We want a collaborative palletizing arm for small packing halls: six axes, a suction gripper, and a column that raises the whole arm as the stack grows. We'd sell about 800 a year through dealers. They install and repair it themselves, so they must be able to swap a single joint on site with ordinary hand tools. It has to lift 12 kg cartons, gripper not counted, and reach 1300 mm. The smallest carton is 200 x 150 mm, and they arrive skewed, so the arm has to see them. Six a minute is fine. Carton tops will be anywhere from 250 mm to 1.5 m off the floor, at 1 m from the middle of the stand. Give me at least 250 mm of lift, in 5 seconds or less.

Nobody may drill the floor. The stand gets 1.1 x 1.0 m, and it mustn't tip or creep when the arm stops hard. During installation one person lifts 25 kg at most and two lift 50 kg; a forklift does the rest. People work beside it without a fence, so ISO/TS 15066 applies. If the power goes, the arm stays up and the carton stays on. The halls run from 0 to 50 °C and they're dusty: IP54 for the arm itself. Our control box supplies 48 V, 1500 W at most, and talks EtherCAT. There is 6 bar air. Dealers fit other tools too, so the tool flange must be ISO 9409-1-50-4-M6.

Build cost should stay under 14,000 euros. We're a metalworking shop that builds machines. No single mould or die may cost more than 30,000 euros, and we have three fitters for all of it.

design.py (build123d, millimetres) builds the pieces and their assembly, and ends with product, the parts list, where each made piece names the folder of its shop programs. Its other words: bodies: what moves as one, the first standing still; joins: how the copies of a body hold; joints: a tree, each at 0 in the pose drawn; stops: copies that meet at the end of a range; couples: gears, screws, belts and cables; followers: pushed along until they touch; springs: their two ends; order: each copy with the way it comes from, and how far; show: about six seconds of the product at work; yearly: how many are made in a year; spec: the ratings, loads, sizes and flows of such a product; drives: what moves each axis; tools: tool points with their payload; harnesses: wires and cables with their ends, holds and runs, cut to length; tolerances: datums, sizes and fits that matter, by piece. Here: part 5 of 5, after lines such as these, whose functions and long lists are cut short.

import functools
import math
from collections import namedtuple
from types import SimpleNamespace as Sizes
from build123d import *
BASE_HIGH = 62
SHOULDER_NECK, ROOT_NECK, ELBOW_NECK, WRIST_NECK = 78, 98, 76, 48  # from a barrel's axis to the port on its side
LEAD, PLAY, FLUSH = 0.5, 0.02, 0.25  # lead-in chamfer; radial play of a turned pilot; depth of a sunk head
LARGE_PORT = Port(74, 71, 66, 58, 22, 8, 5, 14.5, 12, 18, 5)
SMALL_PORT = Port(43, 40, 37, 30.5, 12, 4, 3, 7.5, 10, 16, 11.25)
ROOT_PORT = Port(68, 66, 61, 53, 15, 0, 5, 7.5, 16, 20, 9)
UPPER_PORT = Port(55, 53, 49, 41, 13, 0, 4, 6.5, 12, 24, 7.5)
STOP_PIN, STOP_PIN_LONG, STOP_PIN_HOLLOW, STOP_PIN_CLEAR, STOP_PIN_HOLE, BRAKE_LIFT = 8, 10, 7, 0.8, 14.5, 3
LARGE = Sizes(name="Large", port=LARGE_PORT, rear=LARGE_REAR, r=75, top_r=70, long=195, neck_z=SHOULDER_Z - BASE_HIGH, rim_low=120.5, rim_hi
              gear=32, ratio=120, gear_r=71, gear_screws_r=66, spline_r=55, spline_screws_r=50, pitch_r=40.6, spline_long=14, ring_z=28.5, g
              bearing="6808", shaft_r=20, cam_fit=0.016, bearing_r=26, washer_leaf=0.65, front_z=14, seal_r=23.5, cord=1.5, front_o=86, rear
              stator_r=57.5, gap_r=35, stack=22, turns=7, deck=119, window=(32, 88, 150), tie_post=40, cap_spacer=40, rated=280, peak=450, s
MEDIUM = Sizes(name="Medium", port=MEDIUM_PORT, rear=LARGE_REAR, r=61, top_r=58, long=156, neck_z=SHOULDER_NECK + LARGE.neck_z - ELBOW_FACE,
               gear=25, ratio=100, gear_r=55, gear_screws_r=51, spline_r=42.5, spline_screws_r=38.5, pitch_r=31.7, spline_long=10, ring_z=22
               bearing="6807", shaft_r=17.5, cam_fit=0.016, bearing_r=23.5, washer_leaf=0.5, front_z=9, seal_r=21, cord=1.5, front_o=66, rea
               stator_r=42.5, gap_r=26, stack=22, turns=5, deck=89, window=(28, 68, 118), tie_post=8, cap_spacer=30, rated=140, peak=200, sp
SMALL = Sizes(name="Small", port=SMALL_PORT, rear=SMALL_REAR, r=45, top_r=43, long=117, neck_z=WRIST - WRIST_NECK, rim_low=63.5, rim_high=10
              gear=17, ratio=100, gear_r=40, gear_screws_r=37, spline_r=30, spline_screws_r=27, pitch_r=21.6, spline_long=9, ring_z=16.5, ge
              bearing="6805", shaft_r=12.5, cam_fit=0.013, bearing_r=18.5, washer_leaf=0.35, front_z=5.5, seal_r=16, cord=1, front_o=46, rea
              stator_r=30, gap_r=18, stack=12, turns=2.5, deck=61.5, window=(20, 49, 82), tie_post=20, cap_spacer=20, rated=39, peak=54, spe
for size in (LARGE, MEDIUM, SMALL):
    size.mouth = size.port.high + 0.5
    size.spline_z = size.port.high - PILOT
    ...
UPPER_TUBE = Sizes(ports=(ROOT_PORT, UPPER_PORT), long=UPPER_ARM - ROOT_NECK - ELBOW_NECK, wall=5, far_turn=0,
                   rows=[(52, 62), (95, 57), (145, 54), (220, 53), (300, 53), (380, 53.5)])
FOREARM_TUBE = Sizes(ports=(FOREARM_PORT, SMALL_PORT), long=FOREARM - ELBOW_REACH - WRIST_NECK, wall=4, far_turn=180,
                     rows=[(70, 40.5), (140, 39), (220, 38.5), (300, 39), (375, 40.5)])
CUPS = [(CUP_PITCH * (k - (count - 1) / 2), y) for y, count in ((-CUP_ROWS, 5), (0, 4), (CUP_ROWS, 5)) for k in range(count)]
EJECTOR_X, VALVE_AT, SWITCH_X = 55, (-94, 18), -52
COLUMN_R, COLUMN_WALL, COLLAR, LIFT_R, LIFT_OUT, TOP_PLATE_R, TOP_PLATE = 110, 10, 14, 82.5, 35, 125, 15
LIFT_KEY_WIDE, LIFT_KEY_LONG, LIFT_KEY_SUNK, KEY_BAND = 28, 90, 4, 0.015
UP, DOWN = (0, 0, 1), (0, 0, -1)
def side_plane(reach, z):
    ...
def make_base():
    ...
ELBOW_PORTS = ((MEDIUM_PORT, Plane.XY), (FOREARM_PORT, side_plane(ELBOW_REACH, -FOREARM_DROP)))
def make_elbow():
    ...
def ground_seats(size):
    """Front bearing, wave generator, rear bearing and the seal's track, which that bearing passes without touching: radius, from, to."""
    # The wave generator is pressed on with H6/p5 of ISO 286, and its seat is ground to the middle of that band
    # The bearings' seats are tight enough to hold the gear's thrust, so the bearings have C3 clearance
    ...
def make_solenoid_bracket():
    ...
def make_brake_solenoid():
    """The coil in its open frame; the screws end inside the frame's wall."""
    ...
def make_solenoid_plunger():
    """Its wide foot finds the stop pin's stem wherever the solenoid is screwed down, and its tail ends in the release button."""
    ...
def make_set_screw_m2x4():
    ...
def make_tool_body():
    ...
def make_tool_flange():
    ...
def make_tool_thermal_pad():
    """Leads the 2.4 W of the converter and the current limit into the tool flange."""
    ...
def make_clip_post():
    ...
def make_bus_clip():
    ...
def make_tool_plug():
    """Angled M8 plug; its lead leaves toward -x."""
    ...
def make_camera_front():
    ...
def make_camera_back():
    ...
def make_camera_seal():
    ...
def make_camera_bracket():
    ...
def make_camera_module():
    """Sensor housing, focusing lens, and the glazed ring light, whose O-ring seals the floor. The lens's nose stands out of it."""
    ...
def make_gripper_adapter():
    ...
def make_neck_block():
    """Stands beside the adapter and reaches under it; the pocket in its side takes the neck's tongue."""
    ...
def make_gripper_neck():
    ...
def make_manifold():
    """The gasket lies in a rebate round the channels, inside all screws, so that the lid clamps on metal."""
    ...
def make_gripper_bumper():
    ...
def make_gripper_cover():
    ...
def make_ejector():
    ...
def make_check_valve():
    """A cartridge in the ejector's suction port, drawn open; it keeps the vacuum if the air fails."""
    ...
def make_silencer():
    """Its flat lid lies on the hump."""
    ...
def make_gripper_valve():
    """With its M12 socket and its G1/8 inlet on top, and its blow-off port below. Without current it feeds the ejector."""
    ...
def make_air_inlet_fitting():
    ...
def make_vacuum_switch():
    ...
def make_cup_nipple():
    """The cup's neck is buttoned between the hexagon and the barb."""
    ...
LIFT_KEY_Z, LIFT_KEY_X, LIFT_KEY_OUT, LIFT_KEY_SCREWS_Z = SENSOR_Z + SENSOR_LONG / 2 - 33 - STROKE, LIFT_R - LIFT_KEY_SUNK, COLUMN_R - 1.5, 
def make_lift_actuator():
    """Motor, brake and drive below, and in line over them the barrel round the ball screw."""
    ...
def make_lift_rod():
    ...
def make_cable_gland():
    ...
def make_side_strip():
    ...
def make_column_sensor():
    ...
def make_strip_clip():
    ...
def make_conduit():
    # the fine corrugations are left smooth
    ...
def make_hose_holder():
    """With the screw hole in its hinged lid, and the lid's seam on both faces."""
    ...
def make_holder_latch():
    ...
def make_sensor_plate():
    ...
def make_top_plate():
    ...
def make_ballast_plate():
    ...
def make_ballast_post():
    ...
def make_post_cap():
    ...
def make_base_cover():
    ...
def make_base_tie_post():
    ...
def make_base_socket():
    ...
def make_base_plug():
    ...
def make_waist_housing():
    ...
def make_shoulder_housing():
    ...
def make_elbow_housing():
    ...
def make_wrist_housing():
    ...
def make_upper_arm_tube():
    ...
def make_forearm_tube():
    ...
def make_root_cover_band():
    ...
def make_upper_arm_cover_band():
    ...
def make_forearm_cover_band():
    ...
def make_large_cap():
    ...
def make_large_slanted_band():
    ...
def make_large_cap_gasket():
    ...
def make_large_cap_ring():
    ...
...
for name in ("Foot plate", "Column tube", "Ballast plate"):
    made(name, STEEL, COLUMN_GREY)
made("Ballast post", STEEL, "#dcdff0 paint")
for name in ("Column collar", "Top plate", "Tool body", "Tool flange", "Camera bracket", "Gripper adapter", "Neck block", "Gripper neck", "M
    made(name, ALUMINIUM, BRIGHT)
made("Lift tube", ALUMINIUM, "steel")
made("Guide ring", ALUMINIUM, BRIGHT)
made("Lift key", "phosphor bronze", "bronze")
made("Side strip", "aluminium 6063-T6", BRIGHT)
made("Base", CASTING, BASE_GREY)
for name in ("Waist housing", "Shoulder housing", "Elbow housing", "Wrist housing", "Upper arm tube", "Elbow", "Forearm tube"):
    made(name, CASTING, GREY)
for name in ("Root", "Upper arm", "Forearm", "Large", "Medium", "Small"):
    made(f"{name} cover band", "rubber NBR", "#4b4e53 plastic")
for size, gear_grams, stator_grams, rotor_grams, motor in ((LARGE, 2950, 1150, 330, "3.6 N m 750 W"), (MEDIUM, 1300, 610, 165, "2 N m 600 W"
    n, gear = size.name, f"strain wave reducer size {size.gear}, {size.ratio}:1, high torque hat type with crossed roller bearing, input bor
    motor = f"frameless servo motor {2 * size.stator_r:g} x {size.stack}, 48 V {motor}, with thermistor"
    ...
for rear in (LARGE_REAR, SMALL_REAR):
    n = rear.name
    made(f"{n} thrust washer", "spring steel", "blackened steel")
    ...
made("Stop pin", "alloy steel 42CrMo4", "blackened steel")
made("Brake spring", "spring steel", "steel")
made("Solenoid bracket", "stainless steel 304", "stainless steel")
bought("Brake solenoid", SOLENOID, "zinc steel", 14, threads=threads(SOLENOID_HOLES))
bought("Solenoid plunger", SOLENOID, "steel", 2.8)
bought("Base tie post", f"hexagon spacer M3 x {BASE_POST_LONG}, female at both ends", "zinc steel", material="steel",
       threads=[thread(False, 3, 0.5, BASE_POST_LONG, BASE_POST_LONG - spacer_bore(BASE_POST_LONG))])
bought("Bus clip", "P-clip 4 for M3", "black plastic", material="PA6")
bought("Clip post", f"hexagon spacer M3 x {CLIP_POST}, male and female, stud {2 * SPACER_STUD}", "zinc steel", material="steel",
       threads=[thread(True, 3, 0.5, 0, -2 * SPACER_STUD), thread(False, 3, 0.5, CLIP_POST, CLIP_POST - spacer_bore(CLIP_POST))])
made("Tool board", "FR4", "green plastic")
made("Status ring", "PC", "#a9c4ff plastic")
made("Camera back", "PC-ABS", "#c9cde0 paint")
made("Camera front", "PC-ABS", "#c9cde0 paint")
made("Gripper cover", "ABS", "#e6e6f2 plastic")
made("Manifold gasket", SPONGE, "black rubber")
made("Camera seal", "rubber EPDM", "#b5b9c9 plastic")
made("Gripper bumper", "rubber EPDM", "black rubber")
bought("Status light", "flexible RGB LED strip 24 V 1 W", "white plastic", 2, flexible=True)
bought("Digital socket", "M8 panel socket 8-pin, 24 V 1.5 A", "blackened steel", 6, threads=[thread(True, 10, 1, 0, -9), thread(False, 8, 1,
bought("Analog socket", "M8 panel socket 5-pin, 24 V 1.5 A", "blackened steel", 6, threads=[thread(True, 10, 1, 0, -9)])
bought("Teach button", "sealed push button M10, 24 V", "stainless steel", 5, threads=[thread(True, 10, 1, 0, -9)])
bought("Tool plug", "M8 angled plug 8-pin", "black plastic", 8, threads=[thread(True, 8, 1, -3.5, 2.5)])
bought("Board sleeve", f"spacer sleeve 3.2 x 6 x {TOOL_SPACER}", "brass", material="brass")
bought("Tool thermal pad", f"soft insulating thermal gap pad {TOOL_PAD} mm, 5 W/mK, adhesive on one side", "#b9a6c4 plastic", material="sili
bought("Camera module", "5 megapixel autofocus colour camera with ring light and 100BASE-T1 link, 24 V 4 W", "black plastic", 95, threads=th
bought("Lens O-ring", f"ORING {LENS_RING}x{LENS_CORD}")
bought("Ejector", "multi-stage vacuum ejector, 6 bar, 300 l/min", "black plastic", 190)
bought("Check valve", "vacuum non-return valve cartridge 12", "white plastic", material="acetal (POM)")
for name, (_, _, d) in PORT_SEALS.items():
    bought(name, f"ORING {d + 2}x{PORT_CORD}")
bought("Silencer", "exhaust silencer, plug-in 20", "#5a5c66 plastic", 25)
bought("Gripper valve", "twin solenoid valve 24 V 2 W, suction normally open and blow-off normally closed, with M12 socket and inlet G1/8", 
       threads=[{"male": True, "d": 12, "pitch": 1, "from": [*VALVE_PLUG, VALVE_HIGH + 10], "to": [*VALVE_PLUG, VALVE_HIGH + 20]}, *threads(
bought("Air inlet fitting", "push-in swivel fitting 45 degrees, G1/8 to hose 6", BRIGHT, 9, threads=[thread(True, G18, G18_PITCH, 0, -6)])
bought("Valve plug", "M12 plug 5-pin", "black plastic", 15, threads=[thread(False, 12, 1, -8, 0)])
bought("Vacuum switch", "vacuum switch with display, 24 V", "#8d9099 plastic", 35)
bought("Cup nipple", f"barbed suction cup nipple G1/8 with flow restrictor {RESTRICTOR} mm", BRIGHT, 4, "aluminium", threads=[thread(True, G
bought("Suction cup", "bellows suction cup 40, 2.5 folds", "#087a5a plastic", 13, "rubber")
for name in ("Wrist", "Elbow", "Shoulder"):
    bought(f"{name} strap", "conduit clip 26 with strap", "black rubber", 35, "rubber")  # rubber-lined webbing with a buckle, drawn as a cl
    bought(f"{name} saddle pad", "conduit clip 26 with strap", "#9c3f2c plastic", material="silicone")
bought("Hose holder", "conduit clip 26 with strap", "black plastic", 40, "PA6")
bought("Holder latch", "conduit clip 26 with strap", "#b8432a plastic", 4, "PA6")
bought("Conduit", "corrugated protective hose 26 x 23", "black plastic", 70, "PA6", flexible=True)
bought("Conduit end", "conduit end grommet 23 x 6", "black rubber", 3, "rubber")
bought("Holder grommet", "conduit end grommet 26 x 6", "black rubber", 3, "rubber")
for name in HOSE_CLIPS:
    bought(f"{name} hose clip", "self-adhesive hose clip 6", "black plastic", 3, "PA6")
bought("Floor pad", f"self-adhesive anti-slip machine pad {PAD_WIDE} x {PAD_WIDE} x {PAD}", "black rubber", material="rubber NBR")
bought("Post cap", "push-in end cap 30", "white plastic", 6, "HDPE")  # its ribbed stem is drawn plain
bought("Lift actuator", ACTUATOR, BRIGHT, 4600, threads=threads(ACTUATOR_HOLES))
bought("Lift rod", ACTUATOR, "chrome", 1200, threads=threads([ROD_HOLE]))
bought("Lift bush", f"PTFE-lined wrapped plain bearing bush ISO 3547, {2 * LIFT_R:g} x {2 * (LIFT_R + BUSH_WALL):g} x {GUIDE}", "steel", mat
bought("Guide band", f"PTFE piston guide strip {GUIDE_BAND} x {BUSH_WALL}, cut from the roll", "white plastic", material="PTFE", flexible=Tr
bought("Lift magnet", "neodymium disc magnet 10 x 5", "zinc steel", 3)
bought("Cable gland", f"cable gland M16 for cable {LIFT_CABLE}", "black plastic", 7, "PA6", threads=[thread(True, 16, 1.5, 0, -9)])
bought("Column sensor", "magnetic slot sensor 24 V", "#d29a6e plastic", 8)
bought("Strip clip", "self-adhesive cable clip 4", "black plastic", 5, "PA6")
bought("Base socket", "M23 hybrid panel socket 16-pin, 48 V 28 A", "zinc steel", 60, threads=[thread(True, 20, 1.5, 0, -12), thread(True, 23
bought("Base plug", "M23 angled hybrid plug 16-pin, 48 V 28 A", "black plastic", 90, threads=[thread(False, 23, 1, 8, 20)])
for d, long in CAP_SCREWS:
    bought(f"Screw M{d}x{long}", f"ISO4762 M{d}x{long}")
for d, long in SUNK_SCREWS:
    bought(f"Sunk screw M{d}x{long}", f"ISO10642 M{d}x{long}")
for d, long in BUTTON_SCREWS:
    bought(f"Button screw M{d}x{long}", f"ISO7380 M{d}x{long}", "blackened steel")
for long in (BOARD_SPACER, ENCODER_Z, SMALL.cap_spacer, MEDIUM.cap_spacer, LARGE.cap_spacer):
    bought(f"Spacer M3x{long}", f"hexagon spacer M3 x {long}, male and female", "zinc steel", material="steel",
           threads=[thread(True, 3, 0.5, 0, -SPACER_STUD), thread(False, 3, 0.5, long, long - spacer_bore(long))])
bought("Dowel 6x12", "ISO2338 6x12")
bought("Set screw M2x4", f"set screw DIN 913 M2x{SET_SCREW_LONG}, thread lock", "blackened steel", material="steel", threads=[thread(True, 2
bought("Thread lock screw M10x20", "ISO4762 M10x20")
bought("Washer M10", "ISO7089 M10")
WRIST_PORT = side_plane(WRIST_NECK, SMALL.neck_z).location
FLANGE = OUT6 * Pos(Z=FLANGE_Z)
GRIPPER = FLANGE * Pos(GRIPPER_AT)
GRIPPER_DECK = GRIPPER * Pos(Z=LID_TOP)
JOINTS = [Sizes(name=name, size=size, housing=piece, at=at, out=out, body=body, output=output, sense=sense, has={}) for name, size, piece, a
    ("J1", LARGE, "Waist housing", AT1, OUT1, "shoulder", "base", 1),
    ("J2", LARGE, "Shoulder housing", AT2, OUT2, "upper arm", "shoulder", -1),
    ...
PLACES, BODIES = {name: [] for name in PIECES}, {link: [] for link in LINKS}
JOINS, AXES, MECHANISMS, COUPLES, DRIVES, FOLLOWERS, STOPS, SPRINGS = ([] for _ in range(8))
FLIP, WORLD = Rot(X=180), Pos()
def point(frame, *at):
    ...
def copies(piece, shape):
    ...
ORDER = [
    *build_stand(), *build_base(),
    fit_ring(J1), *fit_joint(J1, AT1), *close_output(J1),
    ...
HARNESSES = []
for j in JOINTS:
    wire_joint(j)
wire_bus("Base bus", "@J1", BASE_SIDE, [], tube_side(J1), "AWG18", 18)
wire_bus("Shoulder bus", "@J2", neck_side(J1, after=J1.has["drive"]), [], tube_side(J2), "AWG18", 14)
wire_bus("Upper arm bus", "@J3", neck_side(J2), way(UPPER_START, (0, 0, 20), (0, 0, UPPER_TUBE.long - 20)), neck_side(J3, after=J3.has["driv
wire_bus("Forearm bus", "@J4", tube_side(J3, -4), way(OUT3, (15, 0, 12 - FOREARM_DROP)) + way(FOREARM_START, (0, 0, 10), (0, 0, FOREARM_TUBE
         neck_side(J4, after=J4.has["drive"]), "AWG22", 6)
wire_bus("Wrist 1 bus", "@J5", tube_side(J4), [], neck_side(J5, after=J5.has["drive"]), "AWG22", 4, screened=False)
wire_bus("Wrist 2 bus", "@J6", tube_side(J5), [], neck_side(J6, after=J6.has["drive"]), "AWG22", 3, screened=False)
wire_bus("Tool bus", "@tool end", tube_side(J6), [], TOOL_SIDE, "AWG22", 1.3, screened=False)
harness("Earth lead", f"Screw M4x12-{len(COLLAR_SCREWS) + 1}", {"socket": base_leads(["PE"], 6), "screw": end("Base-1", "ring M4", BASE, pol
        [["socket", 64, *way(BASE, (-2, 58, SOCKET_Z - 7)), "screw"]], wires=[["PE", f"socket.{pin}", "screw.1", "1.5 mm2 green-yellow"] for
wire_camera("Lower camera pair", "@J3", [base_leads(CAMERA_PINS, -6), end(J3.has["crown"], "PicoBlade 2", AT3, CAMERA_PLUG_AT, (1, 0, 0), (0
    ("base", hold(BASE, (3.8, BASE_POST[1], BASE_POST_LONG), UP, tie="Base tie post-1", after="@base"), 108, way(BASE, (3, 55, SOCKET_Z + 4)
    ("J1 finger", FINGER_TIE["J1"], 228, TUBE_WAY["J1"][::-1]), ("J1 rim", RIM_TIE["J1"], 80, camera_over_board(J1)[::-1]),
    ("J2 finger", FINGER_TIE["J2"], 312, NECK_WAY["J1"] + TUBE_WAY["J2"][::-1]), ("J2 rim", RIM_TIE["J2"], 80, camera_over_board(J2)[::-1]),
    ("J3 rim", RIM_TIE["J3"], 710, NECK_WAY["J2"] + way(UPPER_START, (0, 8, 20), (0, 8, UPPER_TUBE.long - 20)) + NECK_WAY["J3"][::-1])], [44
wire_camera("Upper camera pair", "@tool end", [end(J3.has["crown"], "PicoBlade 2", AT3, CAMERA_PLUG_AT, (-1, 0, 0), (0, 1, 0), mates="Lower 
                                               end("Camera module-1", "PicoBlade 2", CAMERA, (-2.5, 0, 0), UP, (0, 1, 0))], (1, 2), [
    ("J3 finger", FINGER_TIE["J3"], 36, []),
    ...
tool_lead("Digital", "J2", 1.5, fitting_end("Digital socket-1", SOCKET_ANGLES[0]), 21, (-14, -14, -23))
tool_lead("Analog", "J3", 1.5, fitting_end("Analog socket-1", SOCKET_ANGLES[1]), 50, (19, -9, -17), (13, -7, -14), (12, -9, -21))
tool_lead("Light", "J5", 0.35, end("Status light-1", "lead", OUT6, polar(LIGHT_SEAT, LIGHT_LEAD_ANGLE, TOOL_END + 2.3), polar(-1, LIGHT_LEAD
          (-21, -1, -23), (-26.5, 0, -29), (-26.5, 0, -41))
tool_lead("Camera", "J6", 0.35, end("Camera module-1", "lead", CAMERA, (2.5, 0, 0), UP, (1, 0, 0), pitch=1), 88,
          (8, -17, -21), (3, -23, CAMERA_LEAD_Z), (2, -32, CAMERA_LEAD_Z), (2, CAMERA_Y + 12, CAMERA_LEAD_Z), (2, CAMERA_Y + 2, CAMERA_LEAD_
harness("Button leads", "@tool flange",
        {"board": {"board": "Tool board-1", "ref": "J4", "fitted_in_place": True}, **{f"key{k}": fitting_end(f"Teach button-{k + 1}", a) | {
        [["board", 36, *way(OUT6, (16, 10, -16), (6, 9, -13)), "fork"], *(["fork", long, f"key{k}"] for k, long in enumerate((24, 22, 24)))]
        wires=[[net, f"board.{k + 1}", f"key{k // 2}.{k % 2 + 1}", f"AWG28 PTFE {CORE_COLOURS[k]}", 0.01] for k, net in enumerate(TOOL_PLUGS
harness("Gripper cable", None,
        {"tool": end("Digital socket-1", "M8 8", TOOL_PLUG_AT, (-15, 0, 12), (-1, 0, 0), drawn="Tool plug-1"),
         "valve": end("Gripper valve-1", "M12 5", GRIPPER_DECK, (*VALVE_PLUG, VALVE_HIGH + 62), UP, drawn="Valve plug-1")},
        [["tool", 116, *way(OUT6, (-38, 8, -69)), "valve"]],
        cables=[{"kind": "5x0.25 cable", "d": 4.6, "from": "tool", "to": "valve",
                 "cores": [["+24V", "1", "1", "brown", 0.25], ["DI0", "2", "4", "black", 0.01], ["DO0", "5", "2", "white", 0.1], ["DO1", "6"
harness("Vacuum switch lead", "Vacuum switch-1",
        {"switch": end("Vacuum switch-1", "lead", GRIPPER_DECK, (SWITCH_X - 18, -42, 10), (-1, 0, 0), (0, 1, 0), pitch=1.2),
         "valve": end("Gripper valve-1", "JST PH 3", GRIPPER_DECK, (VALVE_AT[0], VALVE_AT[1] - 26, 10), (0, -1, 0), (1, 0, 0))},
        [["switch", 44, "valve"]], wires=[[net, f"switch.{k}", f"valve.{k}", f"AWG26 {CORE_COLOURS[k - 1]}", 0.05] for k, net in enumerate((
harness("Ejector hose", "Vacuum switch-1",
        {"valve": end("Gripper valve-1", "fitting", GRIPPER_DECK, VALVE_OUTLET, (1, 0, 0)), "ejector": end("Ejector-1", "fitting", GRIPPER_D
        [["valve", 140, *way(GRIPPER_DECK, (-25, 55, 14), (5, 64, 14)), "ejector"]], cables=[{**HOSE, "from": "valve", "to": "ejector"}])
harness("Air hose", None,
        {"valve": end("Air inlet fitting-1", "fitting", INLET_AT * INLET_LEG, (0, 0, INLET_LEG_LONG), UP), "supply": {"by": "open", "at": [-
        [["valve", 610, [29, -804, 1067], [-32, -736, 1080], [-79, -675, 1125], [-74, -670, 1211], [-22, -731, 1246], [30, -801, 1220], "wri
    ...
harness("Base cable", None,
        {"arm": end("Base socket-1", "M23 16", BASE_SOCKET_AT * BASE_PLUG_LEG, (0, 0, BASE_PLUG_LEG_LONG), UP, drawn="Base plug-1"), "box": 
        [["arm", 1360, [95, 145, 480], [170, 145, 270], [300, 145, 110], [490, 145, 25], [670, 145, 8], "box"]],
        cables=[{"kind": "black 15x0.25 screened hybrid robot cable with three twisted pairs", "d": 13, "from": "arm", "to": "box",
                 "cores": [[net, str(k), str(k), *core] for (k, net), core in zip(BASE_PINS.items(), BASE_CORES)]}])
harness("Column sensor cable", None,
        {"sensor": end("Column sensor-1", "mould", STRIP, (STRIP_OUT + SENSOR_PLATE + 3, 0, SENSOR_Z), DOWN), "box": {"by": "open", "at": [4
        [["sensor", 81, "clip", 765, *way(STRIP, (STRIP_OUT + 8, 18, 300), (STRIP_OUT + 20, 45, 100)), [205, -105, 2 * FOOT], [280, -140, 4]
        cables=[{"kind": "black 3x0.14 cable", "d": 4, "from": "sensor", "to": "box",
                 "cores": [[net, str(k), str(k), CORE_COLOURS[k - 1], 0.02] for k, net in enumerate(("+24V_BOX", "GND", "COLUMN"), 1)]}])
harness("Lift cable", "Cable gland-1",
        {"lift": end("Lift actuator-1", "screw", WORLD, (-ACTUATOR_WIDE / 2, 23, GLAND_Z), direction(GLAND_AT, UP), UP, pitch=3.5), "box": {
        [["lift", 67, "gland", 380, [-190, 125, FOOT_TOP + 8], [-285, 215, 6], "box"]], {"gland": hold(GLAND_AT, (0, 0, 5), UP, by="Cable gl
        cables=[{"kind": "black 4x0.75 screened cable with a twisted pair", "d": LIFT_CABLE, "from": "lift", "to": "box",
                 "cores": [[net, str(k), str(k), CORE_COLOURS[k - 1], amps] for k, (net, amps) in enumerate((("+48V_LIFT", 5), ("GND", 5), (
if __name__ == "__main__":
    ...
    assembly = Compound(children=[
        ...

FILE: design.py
        *copies("Lift actuator", make_lift_actuator()),  # Lift actuator
        *copies("Lift rod", make_lift_rod()),  # Lift rod
        *copies("Cable gland", make_cable_gland()),  # Cable gland
        *copies("Top plate", make_top_plate()),  # Top plate
        *copies("Side strip", make_side_strip()),  # Side strip
        *copies("Sensor plate", make_sensor_plate()),  # Sensor plate
        *copies("Column sensor", make_column_sensor()),  # Column sensor
        *copies("Strip clip", make_strip_clip()),  # Strip clip
        *copies("Ballast plate", make_ballast_plate()),  # Ballast plate
        *copies("Ballast post", make_ballast_post()),  # Ballast post
        *copies("Post cap", make_post_cap()),  # Post cap
        *copies("Base", make_base()),  # Base
        *copies("Base cover", make_base_cover()),  # Base cover
        *copies("Base tie post", make_base_tie_post()),  # Base tie post
        *copies("Base socket", make_base_socket()),  # Base socket
        *copies("Base plug", make_base_plug()),  # Base plug
        *copies("Waist housing", make_waist_housing()),  # Waist housing
        *copies("Shoulder housing", make_shoulder_housing()),  # Shoulder housing
        *copies("Elbow housing", make_elbow_housing()),  # Elbow housing
        *copies("Wrist housing", make_wrist_housing()),  # Wrist housing
        *copies("Upper arm tube", make_upper_arm_tube()),  # Upper arm tube
        *copies("Elbow", make_elbow()),  # Elbow
        *copies("Forearm tube", make_forearm_tube()),  # Forearm tube
        *copies("Root cover band", make_root_cover_band()),  # Root cover band
        *copies("Upper arm cover band", make_upper_arm_cover_band()),  # Upper arm cover band
        *copies("Forearm cover band", make_forearm_cover_band()),  # Forearm cover band
        *copies("Large cap", make_large_cap()),  # Large cap
        *copies("Large slanted band", make_large_slanted_band()),  # Large slanted band
        *copies("Large cap gasket", make_large_cap_gasket()),  # Large cap gasket
        *copies("Large cap ring", make_large_cap_ring()),  # Large cap ring
        *copies("Large joint ring", make_large_joint_ring()),  # Large joint ring
        *copies("Large cover band", make_large_cover_band()),  # Large cover band
        *copies("Large output flange", make_large_output_flange()),  # Large output flange
        *copies("Large bearing plate", make_large_bearing_plate()),  # Large bearing plate
        *copies("Large rotor shaft", make_large_rotor_shaft()),  # Large rotor shaft
        *copies("Large cable tube", make_large_cable_tube()),  # Large cable tube
        *copies("Large flexspline", make_large_flexspline()),  # Large flexspline
        *copies("Large circular spline", make_large_circular_spline()),  # Large circular spline
        *copies("Large wave generator", make_large_wave_generator()),  # Large wave generator
        *copies("Large roller bearing outer ring", make_large_roller_bearing_outer_ring()),  # Large roller bearing outer ring
        *copies("Large roller bearing inner ring", make_large_roller_bearing_inner_ring()),  # Large roller bearing inner ring
        *copies("Large stator", make_large_stator()),  # Large stator
        *copies("Large rotor", make_large_rotor()),  # Large rotor
        *copies("Large ball bearing inner ring", make_large_ball_bearing_inner_ring()),  # Large ball bearing inner ring
        *copies("Large ball bearing outer ring", make_large_ball_bearing_outer_ring()),  # Large ball bearing outer ring
        *copies("Large wave washer", make_large_wave_washer()),  # Large wave washer
        *copies("Large lip seal", make_large_lip_seal()),  # Large lip seal
        *copies("Large brake wave spring", make_large_brake_wave_spring()),  # Large brake wave spring
        *copies("Large front O-ring", make_large_front_o_ring()),  # Large front O-ring
        *copies("Large rear O-ring", make_large_rear_o_ring()),  # Large rear O-ring
        *copies("Medium cap", make_medium_cap()),  # Medium cap
        *copies("Medium slanted band", make_medium_slanted_band()),  # Medium slanted band
        *copies("Medium cap gasket", make_medium_cap_gasket()),  # Medium cap gasket
        *copies("Medium cap ring", make_medium_cap_ring()),  # Medium cap ring
        *copies("Medium joint ring", make_medium_joint_ring()),  # Medium joint ring
        *copies("Medium cover band", make_medium_cover_band()),  # Medium cover band
        *copies("Medium output flange", make_medium_output_flange()),  # Medium output flange
        *copies("Medium bearing plate", make_medium_bearing_plate()),  # Medium bearing plate
        *copies("Medium rotor shaft", make_medium_rotor_shaft()),  # Medium rotor shaft
        *copies("Medium cable tube", make_medium_cable_tube()),  # Medium cable tube
        *copies("Medium flexspline", make_medium_flexspline()),  # Medium flexspline
        *copies("Medium circular spline", make_medium_circular_spline()),  # Medium circular spline
        *copies("Medium wave generator", make_medium_wave_generator()),  # Medium wave generator
        *copies("Medium roller bearing outer ring", make_medium_roller_bearing_outer_ring()),  # Medium roller bearing outer ring
        *copies("Medium roller bearing inner ring", make_medium_roller_bearing_inner_ring()),  # Medium roller bearing inner ring
        *copies("Medium stator", make_medium_stator()),  # Medium stator
        *copies("Medium rotor", make_medium_rotor()),  # Medium rotor
        *copies("Medium ball bearing inner ring", make_medium_ball_bearing_inner_ring()),  # Medium ball bearing inner ring
        *copies("Medium ball bearing outer ring", make_medium_ball_bearing_outer_ring()),  # Medium ball bearing outer ring
        *copies("Medium wave washer", make_medium_wave_washer()),  # Medium wave washer
        *copies("Medium lip seal", make_medium_lip_seal()),  # Medium lip seal
        *copies("Medium brake wave spring", make_medium_brake_wave_spring()),  # Medium brake wave spring
        *copies("Medium front O-ring", make_medium_front_o_ring()),  # Medium front O-ring
        *copies("Medium rear O-ring", make_medium_rear_o_ring()),  # Medium rear O-ring
        *copies("Small cap", make_small_cap()),  # Small cap
        *copies("Small slanted band", make_small_slanted_band()),  # Small slanted band
        *copies("Small cap gasket", make_small_cap_gasket()),  # Small cap gasket
        *copies("Small cap ring", make_small_cap_ring()),  # Small cap ring
        *copies("Small joint ring", make_small_joint_ring()),  # Small joint ring
        *copies("Small cover band", make_small_cover_band()),  # Small cover band
        *copies("Small output flange", make_small_output_flange()),  # Small output flange
        *copies("Small bearing plate", make_small_bearing_plate()),  # Small bearing plate
        *copies("Small rotor shaft", make_small_rotor_shaft()),  # Small rotor shaft
        *copies("Small cable tube", make_small_cable_tube()),  # Small cable tube
        *copies("Small flexspline", make_small_flexspline()),  # Small flexspline
        *copies("Small circular spline", make_small_circular_spline()),  # Small circular spline
        *copies("Small wave generator", make_small_wave_generator()),  # Small wave generator
        *copies("Small roller bearing outer ring", make_small_roller_bearing_outer_ring()),  # Small roller bearing outer ring
        *copies("Small roller bearing inner ring", make_small_roller_bearing_inner_ring()),  # Small roller bearing inner ring
        *copies("Small stator", make_small_stator()),  # Small stator
        *copies("Small rotor", make_small_rotor()),  # Small rotor
        *copies("Small ball bearing inner ring", make_small_ball_bearing_inner_ring()),  # Small ball bearing inner ring
        *copies("Small ball bearing outer ring", make_small_ball_bearing_outer_ring()),  # Small ball bearing outer ring
        *copies("Small wave washer", make_small_wave_washer()),  # Small wave washer
        *copies("Small lip seal", make_small_lip_seal()),  # Small lip seal
        *copies("Small brake wave spring", make_small_brake_wave_spring()),  # Small brake wave spring
        *copies("Small front O-ring", make_small_front_o_ring()),  # Small front O-ring
        *copies("Small rear O-ring", make_small_rear_o_ring()),  # Small rear O-ring
        *copies("Large brake guard", make_large_brake_guard()),  # Large brake guard
        *copies("Large thrust washer", make_large_thrust_washer()),  # Large thrust washer
        *copies("Large friction washer", make_large_friction_washer()),  # Large friction washer
        *copies("Large heat bridge", make_large_heat_bridge()),  # Large heat bridge
        *copies("Large thermal pad", make_large_thermal_pad()),  # Large thermal pad
        *copies("Large brake ratchet", make_large_brake_ratchet()),  # Large brake ratchet
        *copies("Medium brake ratchet", make_medium_brake_ratchet()),  # Medium brake ratchet

        *copies("Large retaining ring", make_large_retaining_ring()),  # Large retaining ring
        *copies("Large motor encoder ring", make_large_motor_encoder_ring()),  # Large motor encoder ring
        *copies("Large output encoder ring", make_large_output_encoder_ring()),  # Large output encoder ring
        *copies("Large encoder board", make_large_encoder_board()),  # Large encoder board
        *copies("Large drive board", make_large_drive_board()),  # Large drive board
        *copies("Medium drive board", make_medium_drive_board()),  # Medium drive board
        *copies("Small brake guard", make_small_brake_guard()),  # Small brake guard
        *copies("Small thrust washer", make_small_thrust_washer()),  # Small thrust washer
        *copies("Small friction washer", make_small_friction_washer()),  # Small friction washer
        *copies("Small heat bridge", make_small_heat_bridge()),  # Small heat bridge
        *copies("Small thermal pad", make_small_thermal_pad()),  # Small thermal pad
        *copies("Small brake ratchet", make_small_brake_ratchet()),  # Small brake ratchet
        *copies("Small retaining ring", make_small_retaining_ring()),  # Small retaining ring
        *copies("Small motor encoder ring", make_small_motor_encoder_ring()),  # Small motor encoder ring
        *copies("Small output encoder ring", make_small_output_encoder_ring()),  # Small output encoder ring
        *copies("Small encoder board", make_small_encoder_board()),  # Small encoder board
        *copies("Small drive board", make_small_drive_board()),  # Small drive board
        *copies("Solenoid bracket", make_solenoid_bracket()),  # Solenoid bracket
        *copies("Brake spring", make_brake_spring()),  # Brake spring
        *copies("Stop pin", make_stop_pin()),  # Stop pin
        *copies("Brake solenoid", make_brake_solenoid()),  # Brake solenoid
        *copies("Solenoid plunger", make_solenoid_plunger()),  # Solenoid plunger
        *copies("Tool body", make_tool_body()),  # Tool body
        *copies("Tool flange", make_tool_flange()),  # Tool flange
        *copies("Tool board", make_tool_board()),  # Tool board
        *copies("Status ring", make_status_ring()),  # Status ring
        *copies("Status light", make_status_light()),  # Status light
        *copies("Digital socket", make_digital_socket()),  # Digital socket
        *copies("Analog socket", make_analog_socket()),  # Analog socket
        *copies("Teach button", make_teach_button()),  # Teach button
        *copies("Tool plug", make_tool_plug()),  # Tool plug
        *copies("Clip post", make_clip_post()),  # Clip post
        *copies("Bus clip", make_bus_clip()),  # Bus clip
        *copies("Board sleeve", make_board_sleeve()),  # Board sleeve
        *copies("Tool thermal pad", make_tool_thermal_pad()),  # Tool thermal pad
        *copies("Camera bracket", make_camera_bracket()),  # Camera bracket
        *copies("Camera back", make_camera_back()),  # Camera back
        *copies("Camera front", make_camera_front()),  # Camera front
        *copies("Camera seal", make_camera_seal()),  # Camera seal
        *copies("Camera module", make_camera_module()),  # Camera module
        *copies("Lens O-ring", make_lens_o_ring()),  # Lens O-ring
        *copies("Gripper adapter", make_gripper_adapter()),  # Gripper adapter
        *copies("Neck block", make_neck_block()),  # Neck block
        *copies("Gripper neck", make_gripper_neck()),  # Gripper neck
        *copies("Manifold", make_manifold()),  # Manifold
        *copies("Manifold gasket", make_manifold_gasket()),  # Manifold gasket
        *copies("Manifold lid", make_manifold_lid()),  # Manifold lid
        *copies("Gripper bumper", make_gripper_bumper()),  # Gripper bumper
        *copies("Gripper cover", make_gripper_cover()),  # Gripper cover
        *copies("Ejector", make_ejector()),  # Ejector
        *copies("Ejector O-ring", make_ejector_o_ring()),  # Ejector O-ring
        *copies("Switch O-ring", make_switch_o_ring()),  # Switch O-ring
        *copies("Valve O-ring", make_valve_o_ring()),  # Valve O-ring
        *copies("Check valve", make_check_valve()),  # Check valve
        *copies("Silencer", make_silencer()),  # Silencer
        *copies("Gripper valve", make_gripper_valve()),  # Gripper valve
        *copies("Valve plug", make_valve_plug()),  # Valve plug
        *copies("Vacuum switch", make_vacuum_switch()),  # Vacuum switch
        *copies("Cup nipple", make_cup_nipple()),  # Cup nipple
        *copies("Suction cup", make_suction_cup()),  # Suction cup
        *copies("Wrist strap", make_wrist_strap()),  # Wrist strap
        *copies("Elbow strap", make_elbow_strap()),  # Elbow strap
        *copies("Shoulder strap", make_shoulder_strap()),  # Shoulder strap
        *copies("Wrist saddle pad", make_wrist_saddle_pad()),  # Wrist saddle pad
        *copies("Elbow saddle pad", make_elbow_saddle_pad()),  # Elbow saddle pad
        *copies("Shoulder saddle pad", make_shoulder_saddle_pad()),  # Shoulder saddle pad
        *copies("Hose holder", make_hose_holder()),  # Hose holder
        *copies("Holder latch", make_holder_latch()),  # Holder latch
        *copies("Conduit", make_conduit()),  # Conduit
        *copies("Conduit end", make_conduit_end()),  # Conduit end
        *copies("Holder grommet", make_holder_grommet()),  # Holder grommet
        *copies("Wrist hose clip", make_wrist_hose_clip()),  # Wrist hose clip
        *copies("Shoulder hose clip", make_shoulder_hose_clip()),  # Shoulder hose clip
        *copies("Waist hose clip", make_waist_hose_clip()),  # Waist hose clip
        *copies("Air inlet fitting", make_air_inlet_fitting()),  # Air inlet fitting
        *copies("Screw M2x3", make_screw_m2x3()),  # Screw M2x3
        *copies("Screw M3x8", make_screw_m3x8()),  # Screw M3x8
        *copies("Screw M3x10", make_screw_m3x10()),  # Screw M3x10
        *copies("Screw M3x25", make_screw_m3x25()),  # Screw M3x25
        *copies("Screw M3x30", make_screw_m3x30()),  # Screw M3x30
        *copies("Screw M4x12", make_screw_m4x12()),  # Screw M4x12
        *copies("Screw M4x30", make_screw_m4x30()),  # Screw M4x30
        *copies("Screw M4x35", make_screw_m4x35()),  # Screw M4x35
        *copies("Screw M5x12", make_screw_m5x12()),  # Screw M5x12
        *copies("Screw M5x20", make_screw_m5x20()),  # Screw M5x20
        *copies("Screw M5x45", make_screw_m5x45()),  # Screw M5x45
        *copies("Screw M6x16", make_screw_m6x16()),  # Screw M6x16
        *copies("Screw M6x20", make_screw_m6x20()),  # Screw M6x20
        *copies("Thread lock screw M10x20", make_thread_lock_screw_m10x20()),  # Thread lock screw M10x20
        *copies("Screw M10x30", make_screw_m10x30()),  # Screw M10x30
        *copies("Button screw M3x6", make_button_screw_m3x6()),  # Button screw M3x6
        *copies("Button screw M3x8", make_button_screw_m3x8()),  # Button screw M3x8
        *copies("Button screw M3x12", make_button_screw_m3x12()),  # Button screw M3x12
        *copies("Button screw M4x16", make_button_screw_m4x16()),  # Button screw M4x16
        *copies("Sunk screw M3x10", make_sunk_screw_m3x10()),  # Sunk screw M3x10
        *copies("Sunk screw M4x10", make_sunk_screw_m4x10()),  # Sunk screw M4x10
        *copies("Sunk screw M4x12", make_sunk_screw_m4x12()),  # Sunk screw M4x12
        *copies("Sunk screw M5x12", make_sunk_screw_m5x12()),  # Sunk screw M5x12
        *copies("Sunk screw M5x16", make_sunk_screw_m5x16()),  # Sunk screw M5x16
        *copies("Sunk screw M10x35", make_sunk_screw_m10x35()),  # Sunk screw M10x35
        *copies("Spacer M3x8", make_spacer_m3x8()),  # Spacer M3x8
        *copies("Spacer M3x15", make_spacer_m3x15()),  # Spacer M3x15
        *copies("Spacer M3x20", make_spacer_m3x20()),  # Spacer M3x20
        *copies("Spacer M3x30", make_spacer_m3x30()),  # Spacer M3x30
        *copies("Spacer M3x40", make_spacer_m3x40()),  # Spacer M3x40
        *copies("Dowel 6x12", make_dowel_6x12()),  # Dowel 6x12
        *copies("Set screw M2x4", make_set_screw_m2x4()),  # Set screw M2x4
        *copies("Washer M10", make_washer_m10()),  # Washer M10
    ])

# Collars and spigots are gauged, and go together with 0.02 to 0.10 of play, which the radial screws close
COLLARS = {"Base": [(LARGE_PORT, Plane.XY.offset(BASE_HIGH))], "Waist housing": [(LARGE_PORT, side_plane(SHOULDER_NECK, LARGE.neck_z))],
           "Shoulder housing": [(ROOT_PORT, side_plane(ROOT_NECK, LARGE.neck_z))], "Elbow housing": [(UPPER_PORT, side_plane(ELBOW_NECK, MEDIUM.neck_z))],
           "Elbow": ELBOW_PORTS, "Wrist housing": [(SMALL_PORT, Plane(WRIST_PORT))], "Tool body": [(SMALL_PORT, Plane.XY)]}
SPIGOTS = ({f"{size.name} output flange": [(size.port, Plane.XY)] for size in (LARGE, MEDIUM, SMALL)}
           | {name: list(zip(tube.ports, (Plane.XY, Plane((0, 0, tube.long), z_dir=DOWN)))) for name, tube in (("Upper arm tube", UPPER_TUBE), ("Forearm tube", FOREARM_TUBE))})
TOLERANCES = {name: {"features": [{"at": point(on.location, port.spigot - play, 0, 2), "size": band} for port, on in ports]}
              for pieces, play, band in ((COLLARS, 0, [0, 2 * PLAY]), (SPIGOTS, PLAY, [-PLAY, PLAY])) for name, ports in pieces.items()}
TOLERANCES |= {name: {"features": [{"at": [COLUMN_R - COLUMN_WALL / 2, side * (LIFT_KEY_WIDE / 2 - play), LIFT_KEY_Z], "place": KEY_BAND} for side in (-1, 1)]}
               for name, play in (("Column tube", 0), ("Lift key", PLAY))}  # the flanks of the lift's key and of its slot
TOLERANCES |= {f"{size.name} rotor shaft": {"features": [{"at": point(WORLD, r, 0, (low + high) / 2), "size": "js5"} for r, low, high in ground_seats(size)[:3]]}
               for size in (LARGE, MEDIUM, SMALL)}  # the seats of both bearings and of the wave generator
ARM_GRAMS, GRIPPER_GRAMS, STAND_GRAMS = 33000, 3500, 433000

product = {
    "name": "Six-axis collaborative palletizing robot arm, 12 kg, 1300 mm, with suction gripper, on a lifting column",
    "yearly": 800,
    "pieces": PIECES,
    "bodies": BODIES,
    "joins": JOINS,
    "joints": AXES + MECHANISMS,  # the arm's own ranges; column and floor leave it less of them
    "couples": COUPLES,
    "followers": FOLLOWERS,
    "stops": STOPS,
    "springs": SPRINGS,
    # rated: the gear's limit for the mean of a cycle; peak: its limit for starts and stops. Through the gear at 77%, the motors hold 335, 155 and 39 N m without end
    "drives": DRIVES,
    "tools": [{"on": "Tool flange-1", "at": point(FLANGE, 0, 0, 0), "payload_kg": 12}],
    "tolerances": TOLERANCES,
    "harnesses": HARNESSES,
    "order": ORDER,
    "show": [
        {"move": {"J2": 2, "J3": 1, "J4": -3}, "seconds": 0.5},
        {"move": {"lift": 30, "J2": -14, "J3": -8, "J4": 22}, "seconds": 0.8},
        {"move": {"lift": 90, "J1": 95, "J2": -8, "J3": 0, "J4": 8, "J6": -90}, "seconds": 1.5},
        {"move": {"J2": 22, "J3": 8, "J4": -30}, "seconds": 1},
        {"move": {"lift": 120, "J2": -12, "J3": -6, "J4": 18}, "seconds": 0.9},
        {"move": {"lift": 160, "J1": 40, "J2": -35, "J3": 30, "J4": 5, "J5": 25, "J6": -40}, "seconds": 1.1},
        {"move": {"lift": 200, "J1": 0, "J2": 0, "J3": 0, "J4": 0, "J5": 0, "J6": 0}, "seconds": 1.1},
        {"move": {f"{j.name} brake plunger": BRAKE_LIFT for j in JOINTS}, "seconds": 0.3}],
    "spec": {"grams": ARM_GRAMS + GRIPPER_GRAMS + STAND_GRAMS, "volts": 48, "watts": 1500, "ip": 54, "celsius": [0, 50],
             "mates": [["Tool flange-1", "PCD 50"]],
             # 0.6 bar of vacuum, from behind a cup's restrictor to the ejector; the IP number is the arm's, without the gripper
             "flows": [{"of": "air", "bar": 0.6, "in": point(GRIPPER, *CUPS[0], -6), "out": point(GRIPPER_DECK, EJECTOR_X, 0, 5), "bore": 4}]},
}
